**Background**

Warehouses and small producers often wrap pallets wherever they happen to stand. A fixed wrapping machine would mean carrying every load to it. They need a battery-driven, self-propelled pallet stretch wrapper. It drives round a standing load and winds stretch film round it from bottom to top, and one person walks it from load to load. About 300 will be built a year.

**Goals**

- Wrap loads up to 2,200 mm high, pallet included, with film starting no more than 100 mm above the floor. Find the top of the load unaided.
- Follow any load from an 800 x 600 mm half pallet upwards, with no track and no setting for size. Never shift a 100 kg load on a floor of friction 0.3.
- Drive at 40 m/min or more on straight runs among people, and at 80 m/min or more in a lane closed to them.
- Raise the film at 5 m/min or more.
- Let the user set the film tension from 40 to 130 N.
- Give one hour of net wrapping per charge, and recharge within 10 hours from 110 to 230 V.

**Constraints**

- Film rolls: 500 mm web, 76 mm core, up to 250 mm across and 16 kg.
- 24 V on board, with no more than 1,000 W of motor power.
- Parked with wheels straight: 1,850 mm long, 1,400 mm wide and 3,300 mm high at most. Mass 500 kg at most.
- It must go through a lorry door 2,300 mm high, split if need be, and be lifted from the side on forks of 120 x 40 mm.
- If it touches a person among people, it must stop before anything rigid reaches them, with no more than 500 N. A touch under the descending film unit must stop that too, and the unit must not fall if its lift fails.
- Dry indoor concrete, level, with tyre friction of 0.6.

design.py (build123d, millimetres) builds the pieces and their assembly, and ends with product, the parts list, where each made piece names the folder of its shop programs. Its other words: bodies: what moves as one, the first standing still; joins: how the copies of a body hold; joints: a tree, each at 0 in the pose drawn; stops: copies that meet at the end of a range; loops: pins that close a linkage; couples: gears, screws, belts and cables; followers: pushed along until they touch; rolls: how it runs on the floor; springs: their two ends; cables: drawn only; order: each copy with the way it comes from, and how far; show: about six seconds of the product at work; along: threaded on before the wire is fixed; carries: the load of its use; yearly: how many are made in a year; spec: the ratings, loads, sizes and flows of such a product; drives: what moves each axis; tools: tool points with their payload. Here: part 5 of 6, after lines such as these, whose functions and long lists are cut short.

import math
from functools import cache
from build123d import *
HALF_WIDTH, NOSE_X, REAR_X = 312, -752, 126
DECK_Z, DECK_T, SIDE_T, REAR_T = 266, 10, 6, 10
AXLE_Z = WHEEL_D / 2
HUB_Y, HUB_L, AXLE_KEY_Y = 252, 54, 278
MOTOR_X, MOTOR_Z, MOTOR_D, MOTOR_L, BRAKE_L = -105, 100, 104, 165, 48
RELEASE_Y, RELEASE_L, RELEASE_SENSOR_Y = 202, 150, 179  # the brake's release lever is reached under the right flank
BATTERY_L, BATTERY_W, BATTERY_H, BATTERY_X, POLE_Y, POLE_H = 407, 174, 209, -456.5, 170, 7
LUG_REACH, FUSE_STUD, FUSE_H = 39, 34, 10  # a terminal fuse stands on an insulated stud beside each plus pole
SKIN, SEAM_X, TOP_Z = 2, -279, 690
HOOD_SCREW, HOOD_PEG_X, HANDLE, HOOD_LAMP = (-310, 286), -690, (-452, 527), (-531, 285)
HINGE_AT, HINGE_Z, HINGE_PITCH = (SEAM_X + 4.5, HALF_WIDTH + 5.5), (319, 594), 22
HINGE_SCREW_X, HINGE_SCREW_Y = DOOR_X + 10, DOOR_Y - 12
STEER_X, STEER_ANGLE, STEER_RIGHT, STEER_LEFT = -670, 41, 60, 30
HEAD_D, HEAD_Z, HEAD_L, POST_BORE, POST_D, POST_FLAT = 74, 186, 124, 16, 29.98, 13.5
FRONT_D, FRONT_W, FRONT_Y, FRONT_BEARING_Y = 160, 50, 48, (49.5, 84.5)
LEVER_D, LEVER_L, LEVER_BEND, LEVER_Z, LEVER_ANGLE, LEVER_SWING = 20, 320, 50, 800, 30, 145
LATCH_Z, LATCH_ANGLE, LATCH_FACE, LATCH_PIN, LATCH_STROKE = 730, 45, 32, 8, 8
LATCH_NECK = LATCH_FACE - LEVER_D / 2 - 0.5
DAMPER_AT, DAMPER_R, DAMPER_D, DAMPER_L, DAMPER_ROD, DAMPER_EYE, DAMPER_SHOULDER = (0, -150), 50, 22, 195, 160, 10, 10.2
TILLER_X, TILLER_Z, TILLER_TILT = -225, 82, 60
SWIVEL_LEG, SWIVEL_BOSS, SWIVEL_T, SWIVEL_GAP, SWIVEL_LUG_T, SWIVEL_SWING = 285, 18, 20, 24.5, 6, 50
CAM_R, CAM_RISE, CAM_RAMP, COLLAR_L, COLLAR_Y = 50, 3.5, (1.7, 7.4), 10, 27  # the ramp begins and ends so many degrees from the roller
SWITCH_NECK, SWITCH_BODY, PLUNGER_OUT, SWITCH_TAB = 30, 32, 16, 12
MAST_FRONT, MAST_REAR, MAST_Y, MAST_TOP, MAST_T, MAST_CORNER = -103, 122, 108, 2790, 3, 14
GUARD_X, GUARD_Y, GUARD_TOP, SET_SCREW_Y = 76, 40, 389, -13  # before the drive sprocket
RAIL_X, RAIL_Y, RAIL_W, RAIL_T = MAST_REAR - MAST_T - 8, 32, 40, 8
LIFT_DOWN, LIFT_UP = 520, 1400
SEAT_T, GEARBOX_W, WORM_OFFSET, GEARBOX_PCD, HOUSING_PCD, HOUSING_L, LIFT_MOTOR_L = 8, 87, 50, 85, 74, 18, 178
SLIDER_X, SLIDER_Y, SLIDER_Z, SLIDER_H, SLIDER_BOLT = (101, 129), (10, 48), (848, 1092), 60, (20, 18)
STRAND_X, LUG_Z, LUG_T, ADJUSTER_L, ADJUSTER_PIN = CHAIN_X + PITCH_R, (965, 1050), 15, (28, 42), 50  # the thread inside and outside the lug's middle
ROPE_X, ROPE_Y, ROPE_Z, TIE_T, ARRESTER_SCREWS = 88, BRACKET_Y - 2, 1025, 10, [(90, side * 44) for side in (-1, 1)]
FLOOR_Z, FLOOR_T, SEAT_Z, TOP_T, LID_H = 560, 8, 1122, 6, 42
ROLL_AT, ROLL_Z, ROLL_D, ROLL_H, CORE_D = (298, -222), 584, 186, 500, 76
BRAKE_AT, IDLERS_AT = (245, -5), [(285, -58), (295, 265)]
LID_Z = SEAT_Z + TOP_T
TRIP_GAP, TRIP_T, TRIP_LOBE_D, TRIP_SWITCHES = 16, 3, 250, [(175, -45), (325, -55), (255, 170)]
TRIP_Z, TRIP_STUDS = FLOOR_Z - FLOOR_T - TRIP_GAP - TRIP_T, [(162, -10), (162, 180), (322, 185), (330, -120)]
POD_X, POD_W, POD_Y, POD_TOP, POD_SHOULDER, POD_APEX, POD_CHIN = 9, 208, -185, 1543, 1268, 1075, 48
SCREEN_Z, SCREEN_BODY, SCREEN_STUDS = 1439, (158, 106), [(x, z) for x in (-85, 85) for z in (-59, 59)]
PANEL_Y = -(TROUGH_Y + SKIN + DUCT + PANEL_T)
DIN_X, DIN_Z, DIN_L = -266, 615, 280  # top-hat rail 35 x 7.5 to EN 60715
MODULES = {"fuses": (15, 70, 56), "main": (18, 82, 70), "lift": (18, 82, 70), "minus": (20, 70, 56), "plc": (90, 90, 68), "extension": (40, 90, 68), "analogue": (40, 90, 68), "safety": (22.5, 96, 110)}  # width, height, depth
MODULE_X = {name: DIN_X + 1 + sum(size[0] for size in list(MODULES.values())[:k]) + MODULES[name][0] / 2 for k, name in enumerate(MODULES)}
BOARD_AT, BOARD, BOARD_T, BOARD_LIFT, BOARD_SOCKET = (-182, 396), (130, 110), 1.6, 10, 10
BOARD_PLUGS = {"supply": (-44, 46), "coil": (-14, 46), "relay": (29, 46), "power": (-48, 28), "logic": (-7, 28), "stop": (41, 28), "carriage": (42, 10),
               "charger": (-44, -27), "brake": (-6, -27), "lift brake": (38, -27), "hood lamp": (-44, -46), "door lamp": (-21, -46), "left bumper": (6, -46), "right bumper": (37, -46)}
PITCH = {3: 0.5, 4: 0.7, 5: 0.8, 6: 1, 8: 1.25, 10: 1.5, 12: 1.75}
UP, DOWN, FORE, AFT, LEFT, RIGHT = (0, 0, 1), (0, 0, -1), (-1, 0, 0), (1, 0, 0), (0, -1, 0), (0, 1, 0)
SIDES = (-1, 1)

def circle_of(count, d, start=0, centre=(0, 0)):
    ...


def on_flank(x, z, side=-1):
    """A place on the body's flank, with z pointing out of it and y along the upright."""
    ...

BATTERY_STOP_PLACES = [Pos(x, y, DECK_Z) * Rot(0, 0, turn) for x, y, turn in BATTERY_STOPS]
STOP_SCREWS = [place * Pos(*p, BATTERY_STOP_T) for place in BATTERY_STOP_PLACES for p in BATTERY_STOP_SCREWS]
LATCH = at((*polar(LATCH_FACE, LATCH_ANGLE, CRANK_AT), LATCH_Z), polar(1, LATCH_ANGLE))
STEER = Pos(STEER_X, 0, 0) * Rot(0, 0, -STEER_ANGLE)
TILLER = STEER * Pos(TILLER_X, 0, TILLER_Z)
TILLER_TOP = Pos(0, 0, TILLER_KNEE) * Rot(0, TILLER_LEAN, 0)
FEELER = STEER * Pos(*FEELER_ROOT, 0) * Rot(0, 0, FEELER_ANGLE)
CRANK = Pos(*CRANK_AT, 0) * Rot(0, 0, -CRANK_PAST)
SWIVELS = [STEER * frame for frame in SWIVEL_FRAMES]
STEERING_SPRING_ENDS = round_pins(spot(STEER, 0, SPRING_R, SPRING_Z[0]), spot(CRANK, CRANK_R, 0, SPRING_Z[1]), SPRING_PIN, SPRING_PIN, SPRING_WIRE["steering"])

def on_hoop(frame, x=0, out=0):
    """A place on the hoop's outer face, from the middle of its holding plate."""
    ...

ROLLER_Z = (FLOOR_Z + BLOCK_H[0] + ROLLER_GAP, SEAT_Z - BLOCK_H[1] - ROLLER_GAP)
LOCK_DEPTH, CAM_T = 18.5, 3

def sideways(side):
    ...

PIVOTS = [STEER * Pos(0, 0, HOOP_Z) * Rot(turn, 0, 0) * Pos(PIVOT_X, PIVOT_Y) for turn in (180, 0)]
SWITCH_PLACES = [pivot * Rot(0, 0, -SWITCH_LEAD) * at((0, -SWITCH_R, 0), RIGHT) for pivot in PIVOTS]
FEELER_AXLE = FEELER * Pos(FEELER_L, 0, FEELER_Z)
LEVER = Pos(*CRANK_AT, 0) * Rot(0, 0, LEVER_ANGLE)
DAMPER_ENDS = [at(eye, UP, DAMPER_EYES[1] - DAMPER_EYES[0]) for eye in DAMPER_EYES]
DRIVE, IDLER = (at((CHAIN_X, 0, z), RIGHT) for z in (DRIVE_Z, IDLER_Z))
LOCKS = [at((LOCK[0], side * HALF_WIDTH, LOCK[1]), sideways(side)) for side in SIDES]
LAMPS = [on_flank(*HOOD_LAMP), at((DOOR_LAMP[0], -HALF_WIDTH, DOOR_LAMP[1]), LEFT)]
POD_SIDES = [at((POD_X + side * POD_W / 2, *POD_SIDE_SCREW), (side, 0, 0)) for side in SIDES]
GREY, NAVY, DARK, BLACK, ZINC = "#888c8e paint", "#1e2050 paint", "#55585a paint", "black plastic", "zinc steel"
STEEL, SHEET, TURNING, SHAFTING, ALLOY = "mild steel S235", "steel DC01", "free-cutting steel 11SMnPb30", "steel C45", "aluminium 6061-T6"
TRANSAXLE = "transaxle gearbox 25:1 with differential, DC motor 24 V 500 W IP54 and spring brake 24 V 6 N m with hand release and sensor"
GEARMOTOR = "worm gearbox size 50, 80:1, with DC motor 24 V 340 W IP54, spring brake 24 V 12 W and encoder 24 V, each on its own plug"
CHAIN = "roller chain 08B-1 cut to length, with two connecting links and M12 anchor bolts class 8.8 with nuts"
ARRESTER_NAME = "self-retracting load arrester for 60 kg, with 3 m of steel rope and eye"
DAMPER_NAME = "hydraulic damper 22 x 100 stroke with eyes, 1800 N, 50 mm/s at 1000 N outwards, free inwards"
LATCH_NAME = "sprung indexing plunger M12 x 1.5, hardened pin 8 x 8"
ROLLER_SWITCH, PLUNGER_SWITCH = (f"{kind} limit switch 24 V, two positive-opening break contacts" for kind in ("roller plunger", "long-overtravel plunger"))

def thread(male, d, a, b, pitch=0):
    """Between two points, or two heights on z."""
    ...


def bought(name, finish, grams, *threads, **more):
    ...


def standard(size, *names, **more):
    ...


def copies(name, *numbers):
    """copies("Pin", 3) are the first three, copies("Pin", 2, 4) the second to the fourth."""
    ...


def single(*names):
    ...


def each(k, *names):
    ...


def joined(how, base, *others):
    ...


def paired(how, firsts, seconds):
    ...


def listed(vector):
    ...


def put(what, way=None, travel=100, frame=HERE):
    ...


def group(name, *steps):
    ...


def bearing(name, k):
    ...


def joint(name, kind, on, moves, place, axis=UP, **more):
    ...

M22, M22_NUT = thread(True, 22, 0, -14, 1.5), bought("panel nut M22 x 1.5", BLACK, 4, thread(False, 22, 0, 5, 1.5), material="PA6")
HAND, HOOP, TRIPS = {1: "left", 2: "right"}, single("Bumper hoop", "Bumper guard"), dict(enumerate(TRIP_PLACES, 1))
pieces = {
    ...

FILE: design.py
    **standard("ISO4762 M3x6", "Board screw"), **standard("ISO10642 M6x35", "Slider screw"), **standard("ISO10642 M6x16", "Hoop screw"), **standard("ISO7380 M8x20", "Wheel screw", "Idler axle screw", "Pivot screw"),
    **standard("ISO7380 M6x30", "Housing screw"), **standard("ISO7380 M6x20", "Lower idler screw"), **standard("ISO7380 M6x16", "Upper idler screw"), **standard("ISO7380 M6x12", "Panel screw", "Loop screw"),
    **standard("ISO7380 M6x12", "Cover screw", finish=ZINC), **standard("ISO7380 M6x10", "Hood screw", finish=ZINC),
    **standard("ISO7380 M5x16", "Block screw"), **standard("ISO7380 M5x10", "Lid screw", "Pod screw", finish=ZINC), **standard("ISO7380 M5x8", "Lock screw"),
    **standard("ISO7380 M4x8", "Trough screw", "Charger screw", "Device screw"), **standard("ISO7380 M4x6", "Leaf screw", "Wing screw", "Rail screw", "Guard screw"),
    **standard("ISO7380 M4x10", "Connector screw", "Brake screw"), **standard("ISO7380 M4x10", "Pod side screw", finish=ZINC), **standard("ISO7380 M4x6", "Head cover screw", finish=ZINC), **standard("ISO4762 M6x25", "Lug screw"),
    **standard("ISO4017 M12x25", "Spindle screw"), **standard("ISO4017 M8x50", "Swivel screw"), **standard("ISO4017 M8x25", "Feeler screw"), **standard("ISO4017 M8x16", "Pole screw"),
    **standard("ISO4026 M6x10", "Sprocket screw"), **standard("ISO4026 M6x8", "Axle screw"), **standard("ROD M8x240", "Tie rod"),
    **standard("ISO2338 6x35", "Guide pin"), **standard("ISO2338 8x35", "Swivel stop pin"), **standard("ISO2338 8x32", "Crank pin"), **standard("ISO2338 5x26", "Lever pin"),
    **standard("ISO4032 M10", "Eye nut"), **standard("ISO4032 M8", "Feeler nut", "Fuse nut"), **standard("ISO4032 M6", "Earth nut"), **standard("ISO4032 M5", "Pod nut"), **standard("ISO4032 M4", "Screen nut", "Saddle nut"),
    **standard("ISO4035 M12x1", "Fine nut"), **standard("ISO7040 M8", "Swivel nut", "Tie nut"), **standard("ISO7040 M6", "Trip nut"), "Weld nut": bought("weld nut DIN 929 M8", GREY, 6, thread(False, 8, 0, 6.5), material=STEEL),
    **{f"{name} {which}": {"bought": f"BEARING {size}"} for which in ("outer", "inner")
       for name, size in (("Wheel bearing", 6004), ("Shaft bearing", 6005), ("Idler bearing", 6204), ("Roller bearing", 6002), ("Small bearing", 6901))},
    "Head bearing outer": bought("ball bearing 6206-2RS, 30 x 62 x 16", "steel", 140), "Head bearing inner": bought("ball bearing 6206-2RS, 30 x 62 x 16", "steel", 60),
    "Lift bearing outer": bought("self-aligning ball bearing 1205, 25 x 52 x 15", "steel", 95), "Lift bearing inner": bought("self-aligning ball bearing 1205, 25 x 52 x 15", "steel", 45),
    "Post nut": bought("slotted nut KM6, M30 x 1.5", ZINC, 43, thread(False, 30, 0, 7, 1.5)), "Sensor nut": bought("thin nut M18 x 1", "nickel", 7, thread(False, 18, 0, 4, 1)),
    **{name: M22_NUT for name in ("Beacon nut", "Pod ring", "Lock nut", "Port nut", "Lamp nut")},
    "Loop washer": bought("mudguard washer 6.4 x 24 x 2", ZINC, 7), "Housing washer": bought("thick washer DIN 7349 6.4 x 17 x 3", ZINC, 5),
    "Lever washer": bought("support washer 20 x 26 x 2", "steel", 4), "Brake washer": bought("mudguard washer 4.3 x 20 x 1.25", ZINC, 3),
    "Stop screw": bought("serrated flange screw DIN 6921 M6 x 12", ZINC, 7, thread(True, 6, 0, -12)), "Damper screw": bought("shoulder screw ISO 7379 8 x 10, M6", "blackened steel", 11, thread(True, 6, 0, -11)),
    "Damper": bought(DAMPER_NAME, "black paint", 230), "Damper rod": bought(DAMPER_NAME, "chrome", 75),
    "Latch body": bought(LATCH_NAME, ZINC, 16, thread(True, 12, 0, -LATCH_NECK, 1.5)), "Latch pin": bought(LATCH_NAME, "blackened steel", 20),
    "Wave washer": bought("wave washer for a 32 mm bearing seat, free height 3.5, 50 N at 2 mm", "steel", 1, material="spring steel"),
    "Tie saddle": bought("cable tie saddle 15 x 10 for M4", "white plastic", 1, material="PA6"),
    "Wave spring": bought("crest-to-crest wave spring 25 x 32, free height 7, 60 N at 3 mm", "steel", 3, material="spring steel"),
    "Spring stud": bought("spring anchor M6 with groove", "blackened steel", 11, thread(True, 6, 0, -7)), "Brake key": bought("parallel key DIN 6885 A 4 x 4 x 10", "steel", 1),
    "Wheel circlip": bought("circlip DIN 471 20 x 1.2", "blackened steel", 2, material="spring steel"), "Shaft circlip": bought("circlip DIN 471 25 x 1.2", "blackened steel", 2, material="spring steel"),
    "Wheel key": bought("parallel key DIN 6885 A 8 x 7 x 40", "steel", 17), "Sprocket key": bought("parallel key DIN 6885 A 8 x 7 x 25", "steel", 10), "Gearbox key": bought("parallel key DIN 6885 A 8 x 7 x 50", "steel", 21),
    "Crank bush": bought("flanged bush 20 x 25 x 13", "bronze", 20, material="sintered bronze"),
    **{name: bought("flanged bush 16 x 20 x 10", "bronze", 11, material="sintered bronze") for name in ("Tiller bush", "Swivel bush")},
    "Steering buffer": bought("polyurethane buffer tube 20 x 28 x 25", "black rubber", 9, material="TPU"), "Lever buffer": bought("polyurethane buffer tube 12 x 20 x 12", "black rubber", 3, material="TPU"),
    "Lift buffer": bought("rubber buffer 40 x 20, M8 stud", "black rubber", 52, thread(True, 8, 0, -10), material="rubber NR"),
    "Feeler buffer": bought("parabolic rubber buffer 50 x 68, M10 stud, 40 J", "black rubber", 140, thread(True, 10, 0, -20), material="rubber NR"),
    "Tiller buffer": bought("polyurethane buffer 30 x 20, 90 Shore A, M8 stud", "black rubber", 30, thread(True, 8, 0, -10), material="TPU"),
    "Damping collar": bought("rubber buffer 20 x 10, M8 stud", "black rubber", 12, thread(True, 8, 0, -10), material="rubber NR"),
    **{name: bought(size, "black rubber", grams, material="rubber EPDM") for name, size, grams in (
        ("Grommet", "grommet 8 x 16.5 x 3", 2), ("Carriage grommet", "grommet 10 x 14 x 6", 2), ("Cheek grommet", "grommet 10 x 14 x 8", 2), ("Lid grommet", "grommet 6 x 10.5 x 2", 1), ("Deck grommet", "grommet 26 x 32 x 10", 6),
        ("Window trim", "edge trim for 2 mm sheet, 190 long", 3), ("Loom trim", "edge trim for 2 mm sheet, 310 long", 5), ("Pole cap", "battery terminal boot, 62 long", 14), ("Fuse cap", "battery terminal boot, 96 long", 32),
        ("Post grommet", "cable bush 13 x 16 x 10", 2))},
    "Lever grip": bought("push-on rubber grip for a 20 mm rod, 100 long", "black rubber", 35, material="rubber NBR"), "Tension knob": bought("ball knob 30, M8", BLACK, 17, thread(False, 8, 0, 16)),
    "Eye bolt": bought("eye bolt DIN 580 M10", ZINC, 110, thread(True, 10, 0, -17)),  # for the mast alone; the whole machine is lifted by its fork pockets
    "Spring plunger": bought("spring plunger M8 x 16", "blackened steel", 4, thread(True, 8, 0, -16)), "Plunger ball": bought("spring plunger M8 x 16", "steel", 0.4),
    **{name: bought(f"hexagon spacer M{d} x {length:g}, male and female", "nickel", grams, thread(True, d, 0, 1 - 2 * d), thread(False, d, length, length - 2.4 * d))
       for name, d, length, grams in (("Lid post", 5, LID_H - SKIN, 16), ("Pod post", 5, -POD_Y - MAST_Y - SKIN, 31), ("Board post", 3, BOARD_LIFT, 2))},

    "Transaxle": bought(TRANSAXLE, "aluminium", 8500), "Traction motor": bought(TRANSAXLE, "black paint", 6800),
    "Traction brake": bought(TRANSAXLE, ZINC, 1400, thread(False, 8, (-60, 0, RELEASE_Y - MOTOR_L), (-46, 0, RELEASE_Y - MOTOR_L))), "Release lever": bought("gear lever handle 10 x 150, M8", BLACK, 90, thread(True, 8, 0, -11)),
    "Half shaft": bought(TRANSAXLE, "steel", 1400, thread(False, 8, HUB_Y + HUB_L - 1, HUB_Y + HUB_L - 21)),
    "Rear hub": bought("drive wheel 250 x 64, rubber on aluminium, bore 25 with keyway", "#b4b0a6 aluminium", 1750, material="aluminium A356"),
    "Rear tyre": bought("drive wheel 250 x 64, rubber on aluminium, bore 25 with keyway", "black rubber", 2000, material="rubber NR"),
    "Front hub": bought("wheel 160 x 50, rubber on cast iron, seats for 6004", DARK, 1800, material="cast iron"), "Front tyre": bought("wheel 160 x 50, rubber on cast iron, seats for 6004", "black rubber", 560, material="rubber NR"),
    "Feeler rim": bought("pneumatic wheel 4.00-4, 300 x 100, 2 bar, seats for 6004", GREY, 1200, material="steel DC01"), "Feeler tyre": bought("pneumatic wheel 4.00-4, 300 x 100, 2 bar, seats for 6004", "black rubber", 1100, material="rubber NR"),
    "Bumper guard": bought("ribbed rubbing strip 114 x 17, cut to length", "#232422 rubber", 2400, material="rubber EPDM"),
    "Lift gearbox": bought(GEARMOTOR, "#3f62a8 paint", 3100, *(thread(False, 8, (*p, 0), (*p, 18)) for p in circle_of(4, GEARBOX_PCD, 45))),
    "Lift motor": bought(GEARMOTOR, "black paint", 5200), "Gearbox output": bought(GEARMOTOR, "steel", 700), "Lift encoder": bought(GEARMOTOR, BLACK, 90),
    "Drive sprocket": bought("sprocket 08B-1, 17 teeth, bore 25 with keyway", "blackened steel", 420, thread(False, 6, (26, 0, SET_SCREW_Y), (15.8, 0, SET_SCREW_Y)), material=SHAFTING),
    "Idler sprocket": bought("idler sprocket 08B-1, 17 teeth, seat for 6204", "blackened steel", 170, material=SHAFTING),
    "Lift chain": bought(CHAIN, "blackened steel", 3350), "Connecting link": bought(CHAIN, "blackened steel", 9),
    "Adjusting screw": bought(CHAIN, ZINC, 70, thread(True, 12, -ADJUSTER_L[0], ADJUSTER_L[1] - 2)), "Adjusting nut": bought(CHAIN, ZINC, 20, thread(False, 12, 0, 12)),
    "Fall arrester": bought(ARRESTER_NAME, "aluminium", 900, *(thread(False, 6, (x - ROPE_X, y - ROPE_Y, 0), (x - ROPE_X, y - ROPE_Y, 12)) for x, y in ARRESTER_SCREWS)), "Rope eye": bought("swaged eye M8 for a 3 mm steel rope", "steel", 20),
    "Brake lining": bought("moulded friction ring 128 x 96 x 3, for 250 C", "#5a4a3a plastic", 30, material="bakelite"), "Drag ring": bought("hard felt ring 108 x 76 x 7", "grey felt", 14, material="felt"),
    "Film core": bought("roll of stretch film, 500 mm on a 76 mm core", "#5c4c38 card", 450, material="card", prop=True),
    "Film roll": bought("roll of stretch film, 500 mm on a 76 mm core", "#e9e3db plastic", 9700, material="LDPE", prop=True),
    "Hood handle": bought("snap-in flush pull 120 x 36", BLACK, 22, material="PA6"),
    "Hinge leaf": bought("cabinet hinge 38 mm", "black paint", 35, *(thread(False, 4, (SEAM_X + SKIN, HINGE_SCREW_Y, up * HINGE_PITCH / 2), (SEAM_X + SKIN + 5, HINGE_SCREW_Y, up * HINGE_PITCH / 2)) for up in SIDES)),
    "Hinge wing": bought("cabinet hinge 38 mm", "black paint", 25, *(thread(False, 4, (HINGE_SCREW_X, HALF_WIDTH, up * HINGE_PITCH / 2), (HINGE_SCREW_X, HALF_WIDTH + 5.2, up * HINGE_PITCH / 2)) for up in SIDES)),
    "Door lock": bought("quarter-turn lock with wing knob and detent", "black paint", 35, M22),
    "Lock knob": bought("quarter-turn lock with wing knob and detent", "chrome", 30, thread(False, 5, -LOCK_DEPTH - CAM_T + 0.2, 11 - LOCK_DEPTH - CAM_T)),
    "Lock cam": bought("cam 35 mm for a quarter-turn lock", ZINC, 17),

    "Battery": bought("AGM battery 12 V 110 Ah", "#3a3c3e plastic", 39000, *(thread(False, 8, (0, side * POLE_Y, BATTERY_H + POLE_H), (0, side * POLE_Y, BATTERY_H + POLE_H - 15)) for side in SIDES)),
    "Cable lug": bought("cable lug 16 mm2, M8", "tin", 12, material="copper"), "Earth tag": bought("ring terminal 2.5 mm2, M6", "tin", 2, material="copper"),
    "Fuse holder": bought("battery terminal fuse holder 58 V 300 A with insulated M8 stud", "tin", 55, thread(True, 8, (FUSE_STUD, 0, FUSE_H + 2), (FUSE_STUD, 0, FUSE_H + 13))),
    "Battery fuse": bought("battery terminal fuse MRBF 80 A, breaks 5 kA at 32 V", "white plastic", 20),
    "Mast socket": bought("heavy-duty connector 10B, 42 poles 10 A: panel housing with levers and female insert", "#a4a7a9 paint", 190),
    "Mast plug": bought("heavy-duty connector 10B, 42 poles 10 A: hood with gland and male insert", "#a4a7a9 paint", 210),
    "Charger": bought("automatic charger 110-230 V, 24 V 15 A, with drive inhibit contact and plug-in leads", "aluminium", 2600),
    "Mains inlet": bought("snap-in appliance inlet C14 230 V with 10 A slow fuse and insulating boot", BLACK, 20, material="PA6"), "DIN rail": bought("top-hat rail 35 x 7.5, cut to length", ZINC, 90),
    "Main breaker": bought("DC circuit breaker, one pole, 63 A", "white plastic", 120), "Lift breaker": bought("DC circuit breaker, one pole, 25 A", "white plastic", 120),
    "Fuse block": bought("two fuse terminals for blade fuses, 5 A and 20 A", "grey plastic", 50),
    "Minus block": bought("distribution block 80 A", "blue plastic", 70), "PLC": bought("compact PLC 24 V 8 W, 14 inputs with a fast counter, 10 outputs", "#c9cbc8 plastic", 360),

    "Extension module": bought("PLC extension module 24 V, 8 inputs", "#c9cbc8 plastic", 150), "Analogue module": bought("PLC analogue module 24 V, 2 outputs and 2 inputs 0-10 V", "#c9cbc8 plastic", 150),
    "Safety relay": bought("safety relay 24 V, two channels with cross-fault detection, monitored reset, three force-guided contacts 6 A", "#f0c22a plastic", 190),
    "Contactor": bought("DC contactor 80 A with mirror contact, coil 24 V", BLACK, 420), "Traction controller": bought("DC motor controller 24 V 70 A with enable input", "aluminium", 700), "Lift controller": bought("DC motor controller 24 V 35 A with enable input", "aluminium", 420),
    "Touch panel": bought("touch panel 7 inch 24 V 7 W with charge display", "#6b6e72 plastic", 520, *(thread(True, 4, (*p, 0), (*p, -9)) for p in SCREEN_STUDS)),
    "Screen": bought("touch panel 7 inch 24 V 7 W with charge display", "#e6f2fa plastic", 60),
    "Power switch": bought("selector switch 22 mm 24 V", BLACK, 45, M22), "Reset button": bought("push button 22 mm 24 V", "#2c4c8c plastic", 40, M22), "Key switch": bought("key switch 22 mm 24 V, three positions, sprung to the middle", "chrome", 60, M22),
    "Twin button": bought("twin push button 22 mm 24 V", "#77797b plastic", 55, M22), "Start key": bought("twin push button 22 mm 24 V", "#2f7a48 plastic", 2), "Halt key": bought("twin push button 22 mm 24 V", "#b5302a plastic", 2),
    "Stop button": bought("emergency stop button 22 mm 24 V, two break contacts", "#c8321c plastic", 65, M22), "Stop legend": bought("legend plate 62 mm", "#f0c22a plastic", 3),
    "Beacon base": bought("signal beacon with LEDs 24 V 3 W", BLACK, 110, M22), "Beacon lens": bought("signal beacon with LEDs 24 V 3 W", "#9c1c30 plastic", 45), "Beacon cap": bought("signal beacon with LEDs 24 V 3 W", BLACK, 40),
    "Blue lamp": bought("marker lamp with LED 24 V 0.5 W and plug", "#2a3cc8 plastic", 18, M22), "Buzzer": bought("panel buzzer 24 V 0.5 W", BLACK, 20, M22),
    "Tiller button": bought("push button 12 mm 24 V", BLACK, 12, thread(True, 12, 0, -12, 1)), "Corner sensor": bought("inductive distance sensor M12 24 V, 0 to 7 mm, output 0-10 V", "nickel", 30, thread(True, 12, 0, 42, 1)),
    "Lift sensor": bought("inductive proximity sensor M18 24 V, range 8 mm", "nickel", 60, thread(True, 18, 0, 58, 1)), "Photocell": bought("diffuse photocell sensor M18 24 V, range 1 m", BLACK, 35, thread(True, 18, 0, 48, 1)),
    "Splitter": bought("sensor junction box 24 V, five M8 sockets, three of them in series", BLACK, 55),
    "Bumper switch": bought(ROLLER_SWITCH, BLACK, 60, thread(True, 12, 0, SWITCH_NECK, 1)), "Switch plunger": bought(ROLLER_SWITCH, "steel", 12),
    "Trip switch": bought(PLUNGER_SWITCH, BLACK, 60, thread(True, 12, 0, SWITCH_NECK, 1)), "Trip plunger": bought(PLUNGER_SWITCH, "steel", 12),
}

bodies = {
    "frame": single("Deck"),
    **{f"{HAND[k]} wheel": each(k, "Half shaft", "Wheel key", "Rear hub", "Rear tyre", "Hub cap", "Wheel screw") for k in HAND},
    "steering": [*single("Steering post", "Head spacer", "Disc spacer", "Corner disc", "Post nut", "Base plate", "Stop pin", "Skirt", "Skirt top", "Skirt web", "Cross bar", "Spring arm", "Spring post", "Axle sleeve", "Front axle", "Axle screw",
                         "Tiller pin", "Tiller spring", "Buffer tab", "Tiller buffer", "Feeler socket", "Feeler arm", "Feeler clamp", "Feeler spindle"),
                 *(c for name in ("Head bearing inner", "Post grommet", "Base cheek", "Cheek grommet", "Pivot screw", "Clamp screw", "Swivel sleeve", "Swivel screw", "Swivel nut", "Damping collar", "Bumper spring", "Switch tab", "Bumper switch")
                   for c in copies(name, 2)),
                 *copies("Wheel bearing inner", 6), *copies("Wheel circlip", 3), *copies("Swivel lug", 4), *copies("Spring stud", 3, 4), *copies("Fine nut", 3, 6),
                 *(c for name in ("Feeler screw", "Feeler nut", "Weld nut") for c in copies(name, 3))],
    **{f"{HAND[k]} front wheel": each(k, "Front hub", "Front tyre") + copies("Wheel bearing outer", 2 * k - 1, 2 * k) for k in HAND},
    "tiller": single("Tiller tube", "Spring bar", "Strike plate", "Tiller head") + [c for name in ("Tiller fork", "Tiller grip", "Tiller button", "Tiller bush") for c in copies(name, 2)],
    **{f"{HAND[k]} swivel arm": each(k, "Swivel arm", "Swivel stop pin", "Holding plate", "Spring stud") + copies("Swivel bush", 2 * k - 1, 2 * k) + copies("Hoop screw", 2 * k - 1, 2 * k) + HOOP * (k == 1) for k in HAND},
    **{f"{HAND[k]} plunger": each(k, "Switch plunger") for k in HAND},
    "feeler wheel": single("Feeler rim", "Feeler tyre") + copies("Wheel bearing outer", 5, 6),
    "spring lever": single("Spring crank", "Crank hub", "Crank dog", "Crank pin", "Loop washer", "Loop screw", "Spring lever", "Lever washer", "Lever pin", "Lever grip") + each(2, "Spring post", "Damper screw"),
    "lever latch": single("Latch pin"), "damper": single("Damper"), "damper rod": single("Damper rod"),
    "lift shaft": single("Lift shaft", "Gearbox output", "Sprocket key", "Gearbox key", "Drive sprocket", "Sprocket screw", "Lift bearing inner", "Shaft circlip"),
    "chain idler": single("Idler sprocket", "Idler bearing outer"),
    "carriage": [*single("Carriage support", "Cable bracket", "Rope eye", "Rope screw", "Carriage back", "Carriage floor", "Upper seat", "Roller foot", "Roller block", "Wave washer", "Brake lining", "Brake plate", "Brake spring",
                         "Splitter", "Splitter screw", "Carriage lid", "Lid grommet", "Tension seat", "Photocell bracket", "Photocell", "Roll spindle", "Shaft tube", "Wave spring", "Drag ring", "Spindle screw"),
                 *(c for name, count in (("Slider", 4), ("Slider shim", 4), ("Slider screw", 8), ("Adjusting nut", 4), ("Carriage screw", 4), ("Seat screw", 3), ("Lid screw", 4), ("Block screw", 6), ("Small bearing inner", 4)) for c in copies(name, count)),
                 *(c for name in ("Carriage grommet", "Chain lug", "Adjusting screw", "Connecting link", "Sensing plate", "Roller bearing outer", "Guide pin", "Lid post", "Idler shaft", "Lower idler screw", "Upper idler screw",
                                  "Shaft bearing inner") for c in copies(name, 2)),
                 *copies("Sensor nut", 5, 6), "Shaft circlip-2", *copies("Lid lug", 2), *copies("Trip switch", 3), *copies("Fine nut", 7, 9)],
    "trip plate": single("Trip plate") + copies("Trip stud", 4) + copies("Trip nut", 4),
    **{f"trip plunger {k}": each(k, "Trip plunger") for k in TRIPS},
    "roll": single("Roll seat", "Roll tube", "Roll head", "Film core", "Film roll") + copies("Spring plunger", 2) + copies("Plunger ball", 2) + copies("Shaft bearing outer", 2),
    "brake roller": single("Brake roller", "Roller sleeve", "Lower journal", "Brake shaft", "Brake wheel", "Brake key", "Brake washer", "Brake screw") + copies("Roller bearing inner", 2),
    **{name: each(k, "Idler roller") + copies("Small bearing outer", 2 * k - 1, 2 * k) for k, name in ((1, "return roller"), (2, "outlet roller"))},
    "tension screw": single("Tension screw", "Tension knob"),
    **{f"{HAND[k]} door": [f"{HAND[k].title()} door-1", *each(k, "Door lock", "Lock nut"), *copies("Hinge wing", 2 * k - 1, 2 * k), *copies("Wing screw", 4 * k - 3, 4 * k),
                           *(each(2, "Blue lamp", "Lamp nut") if k == 1 else [*each(2, "Earth stud", "Earth nut"), "Earth tag-3"])] for k in HAND},
    **{f"{HAND[k]} lock": each(k, "Lock knob", "Lock cam", "Lock screw") for k in HAND},
}

joins = [  # welds are MIG fillets on plate and tube, and TIG seams ground flush on the covers
    *joined("weld", "Deck-1", *single("Left side", "Right side", "Nose plate", "Rear plate", "Front pocket", "Rear pocket", "Head tube", "Corner bracket", "Damper post"), *copies("Axle bearer", 2), *copies("Lever stop", 2), *copies("Stop post", 2)),
    *paired("weld", copies("Hood lug", 4), single("Left side", "Right side") * 2),
    *joined("weld", "Bulkhead-1", "Rear pocket-1", *copies("Axle bearer", 2)), *joined("weld", "Rear plate-1", *copies("Axle bearer", 2)), *paired("weld", copies("Axle saddle", 2), copies("Axle bearer", 2)),
    *joined("weld", "Base plate-1", "Steering post-1", "Stop pin-1", "Buffer tab-1", *copies("Base cheek", 2)), *joined("weld", "Skirt web-1", *copies("Base cheek", 2), *copies("Swivel lug", 4), *copies("Switch tab", 2)),
    *joined("weld", "Axle sleeve-1", *copies("Base cheek", 2)), *joined("weld", "Spring arm-1", "Steering post-1", "Spring post-1"), *joined("weld", "Guard roof-1", *copies("Guard side", 2)),
    *joined("weld", "Cross bar-1", *copies("Base cheek", 2)), *joined("weld", "Feeler socket-1", *copies("Weld nut", 3)), ["Guard plate-1", "Mast foot-1", "weld"],
    *joined("weld", "Skirt top-1", *single("Skirt", "Skirt web", "Feeler socket")), ["Feeler clamp-1", "Feeler arm-1", "weld"],
    *joined("weld", "Spring crank-1", "Crank hub-1", "Spring post-2"), ["Crank dog-1", "Crank hub-1", "weld"],
    *(join for rib in copies("Mast rib", 4) for join in joined("weld", rib, "Mast web-1", "Mast column-1", *copies("Mast rail", 2))),
    *joined("weld", "Tiller tube-1", "Tiller head-1", *copies("Tiller fork", 2), *copies("Tiller grip", 2)), *joined("weld", "Spring bar-1", *copies("Tiller fork", 2)), *joined("weld", "Strike plate-1", *copies("Tiller fork", 2)),
    *joined("weld", "Mast column-1", "Mast rail-2", *single("Gearbox seat", "Mast web", "Mast foot", "Mast cap", "Mast tie")), *joined("weld", "Mast web-1", "Mast rail-1", "Cable divider-1", "Mast foot-1", "Mast cap-1", "Mast tie-1", *copies("Cover spacer", 5)),
    *joined("weld", "Carriage support-1", "Cable bracket-1", *copies("Chain lug", 2), *copies("Sensing plate", 2)), ["Carriage back-1", "Carriage floor-1", "weld"], ["Tension seat-1", "Carriage lid-1", "weld"],
    *joined("weld", "Upper seat-1", *copies("Lid lug", 2)),
    *joined("weld", "Pod wall-1", "Pod face-1", "Pod roof-1"), *joined("weld", "Left cabinet wall-1", *copies("Cover spacer", 6, 9)),
    *(join for k in HAND for join in joined("weld", f"{HAND[k].title()} cabinet-1", f"{HAND[k].title()} cabinet wall-1", f"Lock keeper-{k}", *copies("Cabinet foot", 4 * k - 3, 4 * k))),
    *joined("weld", "Hood skin-1", "Left hood side-1", "Right hood side-1", *copies("Trough wall", 2)), *joined("weld", "Trough floor-1", *copies("Trough wall", 2)),
    *joined("press", "Steering post-1", "Head bearing inner-1", *copies("Post grommet", 2)), ["Crank bush-1", "Deck-1", "press"],
    *joined("press", "Spring lever-1", *single("Crank pin", "Lever pin", "Lever grip")), ["Crank pin-1", "Crank hub-1", "press"],
    *paired("press", copies("Swivel bush", 4), [arm for arm in copies("Swivel arm", 2) for _ in SIDES]), *joined("press", "Trip plate-1", *copies("Trip stud", 4)),
    *paired("press", copies("Swivel stop pin", 2), copies("Swivel arm", 2)),
    *paired("press", copies("Wheel bearing outer", 6), [hub for hub in (*copies("Front hub", 2), "Feeler rim-1") for _ in SIDES]),
    *paired("press", copies("Tiller bush", 2), copies("Tiller fork", 2)), *joined("press", "Mast web-1", *copies("Housing nut", 4)), *joined("press", "Trough cover-1", *copies("Sheet nut", 4)),
    *joined("press", "Right cabinet wall-1", *copies("Sheet nut", 5, 6), "Earth stud-1"), ["Earth stud-2", "Right door-1", "press"], *paired("press", copies("Pole cap", 2) + copies("Fuse cap", 2), copies("Battery", 2) * 2),
    *paired("press", copies("Shaft bearing outer", 2), single("Roll seat", "Roll head")), ["Lift bearing inner-1", "Lift shaft-1", "press"], ["Idler bearing outer-1", "Idler sprocket-1", "press"],
    *joined("press", "Mast column-1", *copies("Lug nut", 2)), *paired("press", copies("Roller bearing inner", 2), single("Lower journal", "Brake shaft")),
    *paired("press", copies("Small bearing outer", 4), [roller for roller in copies("Idler roller", 2) for _ in SIDES]),
    *joined("press", "Brake roller-1", "Lower journal-1", "Brake shaft-1"), *joined("press", "Roll tube-1", "Roll seat-1", "Roll head-1"), *joined("press", "Upper seat-1", *copies("Guide pin", 2)),
    *paired("press", copies("Small bearing inner", 4), [shaft for shaft in copies("Idler shaft", 2) for _ in SIDES]), *joined("press", "Feeler spindle-1", *copies("Wheel bearing inner", 5, 6)),
    *paired("glue", copies("Steering buffer", 2), copies("Stop post", 2)), *paired("glue", copies("Lever buffer", 2), copies("Lever stop", 2)), ["Drag ring-1", "Carriage floor-1", "glue"],
    *paired("glue", [*copies("Head bearing outer", 2), "Lift bearing outer-1"], single("Head tube", "Head tube", "Lift bearing housing")),  # retaining compound: they slide into their seats, so that no press force passes their balls
    # Threadlocker holds what turns or shakes and has no lock nut.
    *paired("glue", copies("Wheel screw", 2), copies("Half shaft", 2)), *joined("glue", "Tiller pin-1", *copies("Pivot screw", 2)), *paired("glue", copies("Lock screw", 2), copies("Lock knob", 2)),
    *paired("glue", copies("Hoop screw", 4), [arm for arm in copies("Swivel arm", 2) for _ in SIDES]), *paired("glue", copies("Spring stud", 4), copies("Swivel arm", 2) + ["Skirt top-1"] * 2),
    *joined("glue", "Roll head-1", *copies("Spring plunger", 2)), *paired("glue", copies("Damper screw", 2) + single("Latch body", "Brake screw"), single("Damper post", "Crank dog", "Lever lug", "Brake shaft")),
    *paired("glue", single("Post nut", "Loop screw", "Axle screw", "Sprocket screw", "Idler axle screw", "Rope screw", "Tension knob", "Spindle screw"),
            ["Steering post-1", "Spring post-2", *single("Axle sleeve", "Drive sprocket", "Idler axle", "Cable bracket", "Tension screw", "Roll spindle")]),
    *paired("glue", single("Feeler buffer", "Tiller buffer"), single("Bulkhead", "Buffer tab")),
    *joined("glue", "Deck-1", *copies("Mast screw", 4)), *joined("glue", "Lift gearbox-1", *copies("Gearbox screw", 4)), *joined("glue", "Gearbox seat-1", *copies("Flange screw", 4)),
    *joined("glue", "Carriage support-1", *copies("Carriage screw", 4)), *paired("glue", copies("Saddle screw", 4), [saddle for saddle in copies("Axle saddle", 2) for _ in SIDES]),
    ["Screen-1", "Touch panel-1", "glue"], ["Roller sleeve-1", "Brake roller-1", "glue"], ["Brake lining-1", "Brake plate-1", "glue"], ["Bumper guard-1", "Bumper hoop-1", "glue"], ["Film core-1", "Roll seat-1", "rests"],
    *paired("snap", copies("Wheel circlip", 3), single("Front axle", "Front axle", "Feeler spindle")),
    *paired("snap", copies("Shaft circlip", 2), single("Lift shaft", "Roll spindle")), *paired("snap", copies("Hood handle", 2), single("Left hood side", "Right hood side")), *joined("snap", "Mast web-1", *copies("Grommet", 2)),
    *paired("snap", [*copies("Carriage grommet", 2), *single("Lid grommet", "Deck grommet", "Mains inlet")], single("Carriage back", "Upper seat", "Carriage lid", "Deck", "Right cabinet")),
    *paired("snap", copies("Cheek grommet", 2), copies("Base cheek", 2)),
    *paired("snap", copies("Window trim", 2) + copies("Loom trim", 2), single("Left cabinet", "Left cabinet", "Left cabinet wall", "Right cabinet wall")), ["Mast plug-1", "Mast socket-1", "snap"],
    *joined("snap", "DIN rail-1", *single("Fuse block", "Main breaker", "Lift breaker", "Minus block", "PLC", "Extension module", "Analogue module", "Safety relay")),
]

joints = [
    *(joint(f"{HAND[k]} wheel", "hinge", "frame", f"{HAND[k]} wheel", Pos(0, side * HUB_Y, AXLE_Z), LEFT) for k, side in zip(HAND, SIDES)),
    joint("steering", "hinge", "frame", "steering", STEER * Pos(0, 0, HEAD_Z), DOWN, range=[-STEER_LEFT - STEER_ANGLE, STEER_RIGHT - STEER_ANGLE], holds_by="load"),
    *(joint(f"{HAND[k]} front wheel", "hinge", "steering", f"{HAND[k]} front wheel", STEER * Pos(0, side * FRONT_BEARING_Y[0], FRONT_D / 2), LEFT) for k, side in zip(HAND, SIDES)),
    joint("tiller", "hinge", "steering", "tiller", TILLER, LEFT, range=[0, TILLER_TILT]),
    *(joint(f"{HAND[k]} swivel", "hinge", "steering", f"{HAND[k]} swivel arm", SWIVELS[k - 1], DOWN, range=[0, SWIVEL_SWING]) for k in HAND),
    *(joint(f"{HAND[k]} plunger", "slide", "steering", f"{HAND[k]} plunger", SWITCH_PLACES[k - 1], DOWN, range=[0, CAM_RISE + 1]) for k in HAND),
    joint("feeler wheel", "hinge", "steering", "feeler wheel", FEELER_AXLE),
    # Steered to the right, the spring is shut and idle before the lever reaches its stop; the lever goes the rest of the way as the wheels straighten.
    joint("spring lever", "hinge", "frame", "spring lever", CRANK * Pos(0, 0, DECK_Z), range=[0, LEVER_SWING], after={"steering": -STEER_ANGLE, "lever latch": LATCH_STROKE}, holds_by=single("Latch pin", "Spring lever")),
    joint("lever latch", "slide", "frame", "lever latch", LATCH, range=[0, LATCH_STROKE]),
    joint("damper", "hinge", "frame", "damper", DAMPER_ENDS[0]),
    joint("damper rod", "slide", "damper", "damper rod", DAMPER_ENDS[0] * Pos(DAMPER_L, 0, 0), AFT),
    joint("lift", "slide", "frame", "carriage", Pos(RAIL_X, 0, SLIDER_Z[0]), range=[-LIFT_DOWN, LIFT_UP]),
    joint("trip plate", "slide", "carriage", "trip plate", Pos(*TRIP_STUDS[0], FLOOR_Z), range=[0, TRIP_GAP], holds_by="load"),
    *(joint(f"trip plunger {k}", "slide", "carriage", f"trip plunger {k}", place, DOWN, range=[0, TRIP_GAP + 1]) for k, place in TRIPS.items()),
    joint("lift shaft", "hinge", "frame", "lift shaft", DRIVE, DOWN),
    joint("chain idler", "hinge", "frame", "chain idler", IDLER, DOWN),
    joint("film roll", "hinge", "carriage", "roll", Pos(*ROLL_AT, ROLL_Z)),
    joint("brake roller", "hinge", "carriage", "brake roller", Pos(*BRAKE_AT, ROLLER_Z[0])),
    *(joint(name, "hinge", "carriage", name, Pos(*p, ROLL_Z)) for name, p in zip(("return roller", "outlet roller"), IDLERS_AT)),
    joint("film tension", "screw", "carriage", "tension screw", Pos(*BRAKE_AT, LID_Z + LID_H), DOWN, pitch=PITCH[12], range=[-360, 720]),
    *(joint(f"{HAND[k]} door", "hinge", "frame", f"{HAND[k]} door", Pos(HINGE_AT[0], side * HINGE_AT[1], HINGE_Z[0]), (0, 0, side), range=[0, 100], after={f"{HAND[k]} lock": 90}, holds_by=each(k, "Lock cam", "Lock keeper"))
      for k, side in zip(HAND, SIDES)),
    *(joint(f"{HAND[k]} lock", "hinge", f"{HAND[k]} door", f"{HAND[k]} lock", LOCKS[k - 1], range=[0, 90], holds_by=each(k, "Door lock", "Lock knob")) for k in HAND),
]

CABINET_FITTINGS = {
    1: [put(copies("Cover spacer", 6, 9), LEFT, 200), put(copies("Window trim", 2), FORE), put("Buzzer-1", AFT), put("Port nut-1", [(-40, 0, 0), (0, -150, 0)]),
        put(copies("Sheet nut", 7, 10), LEFT, 200), put("Mast socket-1", RIGHT), put(copies("Connector screw", 4), RIGHT)],
    2: [put(copies("Sheet nut", 5, 6), LEFT), put("Earth stud-1", LEFT), put("Earth tag-2", RIGHT, 200), put("Earth nut-1", RIGHT, 200), put("Mains inlet-1", AFT)],
}
DOOR_FITTINGS = {1: [put("Blue lamp-2", LEFT), put("Lamp nut-2", RIGHT)], 2: [put("Earth stud-2", RIGHT), put("Earth tag-3", LEFT), put("Earth nut-2", LEFT)]}

order = [
    put("Deck-1"), put("Head tube-1", UP), put("Corner bracket-1", UP), put(copies("Lever stop", 2), UP), put(copies("Stop post", 2), UP), put("Damper post-1", UP), put(single("Front pocket", "Rear pocket"), DOWN),
    *(step for k, side in zip(HAND, SIDES) for step in (group(f"{HAND[k]} bearer", put(f"Axle bearer-{k}"), put(f"Axle saddle-{k}", sideways(-side))), put(f"@{HAND[k]} bearer", DOWN, 300))),
    put("Bulkhead-1", DOWN, 250), put("Rear plate-1", AFT), put("Left side-1", LEFT, 200), put("Right side-1", RIGHT, 200), put("Nose plate-1", FORE), put(copies("Hood lug", 4), UP),
    put("Deck grommet-1", UP), put("Crank bush-1", DOWN), put(copies("Lever buffer", 2), DOWN), put("Feeler buffer-1", FORE), put(copies("Rear screw", 2), AFT),
    put("Steering spring-1", [(0, 0, -12), tuple((STEERING_SPRING_ENDS[0] - STEERING_SPRING_ENDS[1]).normalized() * 340), (0, 0, -200)]),
    group("crank", put("Spring crank-1"), put("Crank hub-1", UP), put("Crank dog-1", UP), put("Spring post-2", DOWN)), put("@crank", DOWN, 300), put("Loop washer-1", DOWN), put("Loop screw-1", DOWN),
    group("lever", put("Spring lever-1"), put("Lever lug-1", DOWN, 600), put(single("Latch body", "Latch pin"), UP, 40, LATCH), put("Lever pin-1", AFT, 50, LEVER), put("Lever washer-1", DOWN), put("Lever grip-1", AFT, 120, LEVER)),
    put("@lever", UP), put("Crank pin-1", [(110, 0, 0), (35, -55, 0), (0, 0, -250)], frame=LEVER), put(single("Damper", "Damper rod"), DOWN, 250), put(copies("Damper screw", 2), DOWN, 250),
    group("drive unit", put(single("Transaxle", "Traction motor", "Traction brake") + copies("Half shaft", 2)), put(copies("Wheel key", 2), AFT)), put("@drive unit", DOWN, 350), put(copies("Saddle screw", 4), DOWN, 160),
    put("Release lever-1", FORE, 170),
    *(put(part, sideways(side)) for k, side in zip(HAND, SIDES) for part in (each(k, "Rear hub", "Rear tyre"), f"Hub cap-{k}", f"Wheel screw-{k}")),
    put(bearing("Head bearing", 2), UP), put(copies("Steering buffer", 2), DOWN),
    group("steering",
          put("Base plate-1"), put("Steering post-1", UP), put("Spring arm-1", UP, 200), put("Spring post-1", UP), put("Stop pin-1", UP), put("Buffer tab-1", UP),
          put("Base cheek-1", DOWN), put("Cross bar-1", DOWN), put("Base cheek-2", RIGHT, frame=STEER), put("Axle sleeve-1", RIGHT, 120, STEER), put("Skirt web-1", AFT, frame=STEER),
          put(copies("Swivel lug", 4), FORE, frame=STEER), put(copies("Switch tab", 2), FORE, frame=STEER),
          put("Skirt top-1", AFT, 250, STEER), put("Skirt-1", DOWN, 150), put("Feeler socket-1", AFT, 500, FEELER), put(copies("Weld nut", 3), UP),
          put(copies("Damping collar", 2), FORE, frame=STEER), put("Tiller buffer-1", FORE, frame=STEER), put(copies("Spring stud", 3, 4), [(0, 0, -8), (-60, 0, 0), (0, 0, -150)], frame=STEER), put("Post grommet-1", DOWN, 15),
          *(step for k, side in zip(HAND, SIDES) for step in (
              put(f"Cheek grommet-{k}", sideways(side), 40, STEER),
              group(f"{HAND[k]} switch", put(each(k, "Bumper switch", "Switch plunger")), put(f"Fine nut-{k + 2}", UP, 60, SWITCH_PLACES[k - 1])),
              put(f"@{HAND[k]} switch", [(0, 0, -40), (0, side * 150, 0)], frame=SWITCH_PLACES[k - 1]), put(f"Fine nut-{k + 4}", [(0, 0, 30), (-100, 0, 0)], frame=SWITCH_PLACES[k - 1]),
              group(f"{HAND[k]} front wheel", put(each(k, "Front hub", "Front tyre")), put(bearing("Wheel bearing", 2 * k - 1), sideways(-side), 50, STEER), put(bearing("Wheel bearing", 2 * k), sideways(side), 50, STEER)),
              put(f"@{HAND[k]} front wheel", [(0, side * 12, 0), (0, 0, -200)], frame=STEER))),
          put("Front axle-1", LEFT, 250, STEER), *(put(f"Wheel circlip-{k}", sideways(side), 250, STEER) for k, side in zip(HAND, SIDES)), put("Axle screw-1", DOWN),
          *(step for k in HAND for step in (
              group(f"{HAND[k]} swivel arm", put(f"Swivel arm-{k}"), put(f"Swivel bush-{2 * k - 1}", DOWN, 40, SWIVELS[k - 1]), put(f"Swivel bush-{2 * k}", UP, 40, SWIVELS[k - 1]), put(f"Swivel sleeve-{k}", UP),
                    put(f"Swivel stop pin-{k}", UP), put(f"Spring stud-{k}", UP)),
              put(f"@{HAND[k]} swivel arm", [(-4, 7, 0), (-150, 0, 0)], frame=PIVOTS[k - 1]))),
          put(copies("Swivel screw", 2), DOWN), put(copies("Swivel nut", 2), [(0, 0, 22), (-150, 0, 0)], frame=STEER), put(copies("Bumper spring", 2), UP, 15), put("Bumper hoop-1", DOWN, 150),
          *(put(part, UP, 50, on_hoop(SWIVELS[k - 1])) for k in HAND for part in (f"Holding plate-{k}", copies("Hoop screw", 2 * k - 1, 2 * k))), put("Bumper guard-1", DOWN, 150),
          put(bearing("Head bearing", 1), UP, 150), put("Head spacer-1", UP, 150)),
    put("@steering", DOWN, 350), *(put(name, UP) for name in single("Disc spacer", "Corner disc", "Post nut")), put("Post grommet-2", UP),
    put("Fine nut-1", UP), put("Corner sensor-1", LEFT), put("Fine nut-2", LEFT),
    group("mast",
          group("column", put("Mast column-1"), put(copies("Lug nut", 2), LEFT, 150), put("Gearbox seat-1", RIGHT)),
          group("web", put("Mast web-1"), put(copies("Housing nut", 4), RIGHT), put(copies("Mast rib", 4), RIGHT, 250), put("Cable divider-1", AFT, 250),
                put("Mast rail-1", [(0, 20, 0), (100, 0, 0)]), put("Mast rail-2", AFT), put(copies("Cover spacer", 5), LEFT)),
          put("@column"), put("@web", LEFT, 200), put("Mast tie-1", UP, 300), group("foot", put("Mast foot-1"), put("Guard plate-1", UP)), put("@foot", DOWN, 150), put("Mast cap-1", UP),
          put("Lift buffer-1", [(0, 0, 15), (150, 0, 0)]), put("Lift buffer-2", [(0, 0, -15), (150, 0, 0)]), put("Fall arrester-1", AFT),
          *(put(f"Arrester screw-{k}", [(0, 0, -60), (0, -side * 44, 0), (100, 0, 0)]) for k, side in zip(HAND, SIDES)),
          put("Eye bolt-1", UP), put("Eye nut-1", [(0, 0, -20), (200, 0, 0)]), put(single("Beacon base", "Beacon lens", "Beacon cap"), UP), put("Beacon nut-1", [(0, 0, -20), (0, -72, 0), (100, 0, 0)]),
          put("Drive sprocket-1", [(0, 8, 0), (0, 0, 90), (200, 0, 0)]),
          group("lift shaft", put("Lift shaft-1"), put("Sprocket key-1", AFT, 30), put(bearing("Lift bearing", 1), LEFT, 40), put("Shaft circlip-1", LEFT, 20)), put("@lift shaft", LEFT, 330),
          group("gearmotor", put(single("Lift gearbox", "Lift motor", "Lift encoder", "Gearbox output")), put("Gearbox flange-1", LEFT), put(copies("Gearbox screw", 4), LEFT)),
          put("Gearbox key-1", AFT, 30), put("@gearmotor", RIGHT, 150), put(copies("Flange screw", 4), RIGHT, 150),
          put("Sprocket screw-1", AFT, 120), put("Lift bearing housing-1", LEFT), put(copies("Housing washer", 4), LEFT), put(copies("Housing screw", 4), LEFT),
          group("guard", put("Guard roof-1"), put("Guard side-1", LEFT), put("Guard side-2", RIGHT)), put("@guard", [(0, 0, 125), (150, 0, 0)]), put(copies("Guard screw", 2), AFT),
          put("Idler spacer-1", [(0, -56, 0), (150, 0, 0)]), group("chain idler", put("Idler sprocket-1"), put(bearing("Idler bearing", 1), LEFT, 30)), put("@chain idler", AFT, 200),
          put("Idler axle-1", LEFT, 220), put("Idler axle screw-1", RIGHT),
          put(["Slider-1", "Slider-3"], [(0, -18, 0), (80, 0, 0)]), put(["Slider-2", "Slider-4"], [(0, 18, 0), (80, 0, 0)]), put(copies("Slider shim", 4), AFT),
          group("support", put("Carriage support-1"), put(copies("Chain lug", 2), FORE), put(copies("Sensing plate", 2), FORE), put("Cable bracket-1", FORE), put("Rope eye-1", UP), put("Rope screw-1", LEFT)),
          put("@support", AFT, 200), put(copies("Slider screw", 8), AFT),
          {"put": ["Lift chain-1", *copies("Adjusting screw", 2), *copies("Adjusting nut", 4), *copies("Connecting link", 2)], "in_place": "threaded"},
          put(copies("Sensor nut", 2), [(0, 60, 0), (100, 0, 0)]), put(copies("Lift sensor", 2), LEFT), put(copies("Sensor nut", 3, 4), LEFT), put(copies("Grommet", 2), LEFT),
          put("Head cover-1", AFT), put(copies("Head cover screw", 4), AFT)),
    put("@mast", [(0, 0, 15), (450, 0, 0)]), put(copies("Mast screw", 4), UP, 60), put(copies("Lug screw", 2), RIGHT), put("Earth tag-1", UP), put("Earth screw-1", UP),
    group("mast cover", put("Mast cover-1"), put(copies("Pod post", 5), LEFT), put(copies("Pod nut", 5), RIGHT, 150)), put("@mast cover", LEFT, 200), put(copies("Cover screw", 5), LEFT),
    group("pod", put("Pod wall-1"), put("Pod face-1", LEFT), put("Pod roof-1", UP),
          *(put(f"{name}-{k}", way, 30, place) for k, place in zip(HAND, POD_SIDES) for name, way in (("Pod side screw", UP), ("Tie saddle", DOWN), ("Saddle nut", DOWN))),
          put(single("Touch panel", "Screen"), LEFT), put(copies("Screen nut", 4), RIGHT), put("Stop legend-1", LEFT),
          put(single("Power switch", "Reset button", "Key switch", "Stop button"), LEFT), put(single("Twin button", "Start key", "Halt key"), LEFT), put(copies("Pod ring", 5), RIGHT)),
    put("@pod", LEFT), put(copies("Pod screw", 5), LEFT),
    group("carriage frame", put("Carriage floor-1"), put("Carriage back-1", UP), put("Carriage grommet-1", AFT), put("Drag ring-1", UP),
          *(step for k in TRIPS for step in (group(f"trip switch {k}", put(each(k, "Trip switch", "Trip plunger")), put(f"Fine nut-{k + 6}", DOWN)), put(f"@trip switch {k}", UP))),
          put("Splitter-1", AFT), put("Splitter screw-1", AFT)), put("@carriage frame", AFT), put(copies("Carriage screw", 4), AFT),
    put("Roller foot-1", UP), put(copies("Block screw", 3), DOWN, 40),
    group("brake roller", put("Brake roller-1"), put("Lower journal-1", DOWN), put("Brake shaft-1", UP), put("Roller sleeve-1", UP, 600), put(bearing("Roller bearing", 1), DOWN, 30), put(bearing("Roller bearing", 2), UP, 60)),
    put("@brake roller", UP, 600),
    *(step for k in HAND for step in (
        group(f"idler {k}", put(f"Idler roller-{k}"), put(bearing("Small bearing", 2 * k - 1), DOWN, 30), put(f"Idler shaft-{k}", UP, 600), put(bearing("Small bearing", 2 * k), UP, 30)), put(f"@idler {k}", UP, 600))),
    put(copies("Lower idler screw", 2), DOWN, 40),
    group("upper seat", put("Upper seat-1"), put(copies("Lid lug", 2), UP), put(copies("Guide pin", 2), UP), put("Carriage grommet-2", UP), put("Roller block-1", DOWN), put(copies("Block screw", 4, 6), UP), put(copies("Lid post", 2), UP)),
    put("Wave washer-1", UP), put("@upper seat", UP), put(copies("Seat screw", 3), AFT, 250), put("Photocell bracket-1", UP), put(copies("Upper idler screw", 2), UP),
    put("Sensor nut-6", UP), put("Photocell-1", RIGHT), put("Sensor nut-5", RIGHT), put("Brake key-1", AFT, 30), put("Brake wheel-1", UP), put("Brake washer-1", UP), put("Brake screw-1", UP),
    group("brake plate", put("Brake plate-1"), put("Brake lining-1", DOWN)), put("@brake plate", UP), put("Brake spring-1", UP),
    group("lid", put("Carriage lid-1"), put("Tension seat-1", UP), put("Lid grommet-1", RIGHT), put("Tension screw-1", DOWN), put("Tension knob-1", UP)), put("@lid", UP), put(copies("Lid screw", 2), UP), put(copies("Lid screw", 3, 4), LEFT, 30),
    group("roll holder", put("Roll tube-1"), put("Roll seat-1", DOWN), put("Roll head-1", UP), put(each(1, "Spring plunger", "Plunger ball"), FORE), put(each(2, "Spring plunger", "Plunger ball"), AFT), put(bearing("Shaft bearing", 1), DOWN), put("Shaft tube-1", UP, 420),
          put(bearing("Shaft bearing", 2), UP)), put("Roll spindle-1", UP), put("Spindle screw-1", DOWN, 40), put("@roll holder", UP, 420), put("Wave spring-1", UP), put("Shaft circlip-2", UP),
    group("trip plate", put("Trip plate-1"), put(copies("Trip stud", 4), DOWN)), put("@trip plate", DOWN),
    *(put(f"Trip nut-{k}", [(0, 0, 20), (0, y, 0), (250, 0, 0)]) for k, y in ((1, 70), (2, -60))), put(copies("Trip nut", 3, 4), [(0, 0, 20), (250, 0, 0)]),
    *(step for k, side, hand in zip(HAND, SIDES, ("Left", "Right")) for step in (
        group(f"{HAND[k]} cabinet", put(f"{hand} cabinet-1"), put(f"{hand} cabinet wall-1", sideways(-side)), put(copies("Cabinet foot", 4 * k - 3, 4 * k), DOWN), put(f"Lock keeper-{k}", sideways(side)),
              *CABINET_FITTINGS[k], put(f"Loom trim-{k}", sideways(-side))),
        put(f"@{HAND[k]} cabinet", [(0, 0, 25), (0, side * 300, 0)]), put(copies("Cabinet screw", 4 * k - 3, 4 * k), [(0, 0, 50), (0, side * 200, 0)]))),
    put("Mast plug-1", [(0, 30, 0), (0, 0, 300)]), group("trough cover", put("Trough cover-1"), put(copies("Sheet nut", 2), RIGHT, 20), put(copies("Sheet nut", 3, 4), LEFT, 20)),
    put("@trough cover", UP, 150), put(copies("Trough screw", 2), LEFT, 200), put(copies("Trough screw", 3, 4), RIGHT, 200), put("Charger-1", RIGHT, 200), put(copies("Charger screw", 2), RIGHT, 200),
    group("controls", put("Fixing plate-1"), put("DIN rail-1", LEFT), put(copies("Rail screw", 2), LEFT), *(put(name, LEFT) for name in single("Fuse block", "Main breaker", "Lift breaker", "Minus block", "PLC", "Extension module", "Analogue module", "Safety relay")),
          put(single("Contactor", "Traction controller", "Lift controller"), LEFT), put(copies("Device screw", 6), LEFT), put(copies("Board post", 4), LEFT), put("Interface board-1", LEFT), put(copies("Board screw", 4), LEFT)),
    put("@controls", LEFT, 200), put(copies("Panel screw", 4), LEFT, 200),
    *(step for k, side, hand in zip(HAND, SIDES, ("Left", "Right")) for step in (
        group(f"{HAND[k]} door", put(f"{hand} door-1"), *(put(each(n, "Hinge leaf", "Hinge wing"), sideways(side)) for n in (2 * k - 1, 2 * k)), put(copies("Wing screw", 4 * k - 3, 4 * k), sideways(-side)),
              put(each(k, "Door lock", "Lock knob"), sideways(side)), *(put(f"{name}-{k}", sideways(-side)) for name in ("Lock nut", "Lock cam", "Lock screw")), *DOOR_FITTINGS[k]),
        put(f"@{HAND[k]} door", [(0, 0, 32), (0, side * 100, 0)]), put(copies("Leaf screw", 4 * k - 3, 4 * k), FORE))),
    put(copies("Tie rod", 2), UP), put("Battery stop-1", [(0, 0, 10), (-60, 0, 0), (0, 0, 450)]), put(copies("Stop screw", 2), [(0, 0, 40), (-60, 0, 0), (0, 0, 450)]), put("Battery-2", UP, 450), put("Battery-1", UP, 250),
    *(put(f"Battery stop-{k}", [(0, 3, 0), (0, 0, 250)], frame=place) for k, place in enumerate(BATTERY_STOP_PLACES[1:], 2)), put(copies("Stop screw", 3, len(STOP_SCREWS)), UP),
    put("Battery bar-1", UP), put(copies("Tie nut", 2), UP), put(copies("Fuse holder", 2), UP), put(copies("Battery fuse", 2), UP), put(copies("Cable lug", 4), UP), put(copies("Fuse nut", 2), UP), put(copies("Pole screw", 4), UP),
    put(copies("Pole cap", 2) + copies("Fuse cap", 2), UP),
    group("hood", put("Hood skin-1"), put(copies("Trough wall", 2), DOWN, 450), put("Trough floor-1", AFT, 350), put("Left hood side-1", LEFT, 200), put("Right hood side-1", RIGHT, 200),
          *(put(f"Hood handle-{k}", UP, 50, on_flank(*HANDLE, side)) for k, side in zip(HAND, SIDES)), put("Blue lamp-1", UP, 50, LAMPS[0]), put("Lamp nut-1", DOWN, 40, LAMPS[0])),
    put("@hood", UP, 450), *(put(f"Hood screw-{k}", UP, 50, on_flank(*HOOD_SCREW, side)) for k, side in zip(HAND, SIDES)),
    group("tiller", put("Tiller tube-1"), put("Tiller head-1", UP, 50, TILLER * TILLER_TOP), put("Tiller fork-1", LEFT, 50, STEER), put("Spring bar-1", DOWN), put("Tiller fork-2", RIGHT, 50, STEER), put("Strike plate-1", AFT, 50, STEER),
          *(put(f"{name}-{k}", sideways(side), 50, STEER) for name in ("Tiller grip", "Tiller bush") for k, side in zip(HAND, SIDES)), put(copies("Tiller button", 2), UP, 50, TILLER * TILLER_TOP),
          put("Tiller pin-1", LEFT, 120, STEER)),
    put("@tiller", (-0.6, 0, 0.8), 300, STEER), *(put(f"Pivot screw-{k}", sideways(side), 50, STEER) for k, side in zip(HAND, SIDES)), put("Tiller spring-1", DOWN, 120),
    group("feeler", put("Feeler arm-1"), put("Feeler clamp-1", AFT, 50, FEELER),
          group("feeler wheel", put(single("Feeler rim", "Feeler tyre")), put(bearing("Wheel bearing", 5), DOWN), put(bearing("Wheel bearing", 6), UP), put("Feeler spindle-1", UP, 150), put("Wheel circlip-3", DOWN)),
          put("@feeler wheel", DOWN, 120), put(copies("Clamp screw", 2), AFT, 50, FEELER)),
    put("@feeler", AFT, 300, FEELER), put(copies("Feeler nut", 3), RIGHT, 60, FEELER), put(copies("Feeler screw", 3), UP, 40),
    put(single("Film core", "Film roll"), UP, 420),
]


def cable(d, finish, *way):
    """A cable round corners; a name among them is the body that carries those that follow, and a corner's fourth number is its radius."""
    body, corners, radii = "frame", [], []
    for item in way:
        if isinstance(item, str):
            body = item
        else:
            x, y, z, radius, *_ = *item, 4 * d
            corners.append((body, Vector(x, y, z)))
            radii.append(radius)
    runs = [b - a for (_, a), (_, b) in zip(corners, corners[1:])]
    room = [run.length * (0.98 if k in (0, len(runs) - 1) else 0.49) for k, run in enumerate(runs)]
    through = [(*corners[0], runs[0])]
    for k, (body, corner) in enumerate(corners[1:-1]):
        u, v = runs[k].normalized(), runs[k + 1].normalized()
        cut = min(radii[k + 1] * math.tan(math.radians(u.get_angle(v)) / 2), room[k], room[k + 1])
        through += [(body, corner - u * cut, u), (body, corner + v * cut, v)]
    return {"d": d, "finish": finish, "through": [[body, listed(point), listed(heading.normalized())] for body, point, heading in [*through, (*corners[-1], runs[-1])]]}


def terminal(device, across, up, lane):
    """From a terminal on the fixing plate out to a lane behind the door."""
    if device in BOARD_PLUGS:
        x, z, depth = BOARD_AT[0] + BOARD_PLUGS[device][0], BOARD_AT[1] + BOARD_PLUGS[device][1], BOARD_LIFT + BOARD_T + BOARD_SOCKET
    elif device in MODULE_X:
        x, z, depth = MODULE_X[device], DIN_Z, MODULES[device][2] - 14 * (abs(up) > 22)
    else:
        x, z, _, _, depth = device
    return [(x + across, PANEL_Y - depth, z + up), (x + across, -lane, z + up)]


def jumper(d, finish, lane, first, second):
    return cable(d, finish, *terminal(*first, lane), *terminal(*second, lane)[::-1])
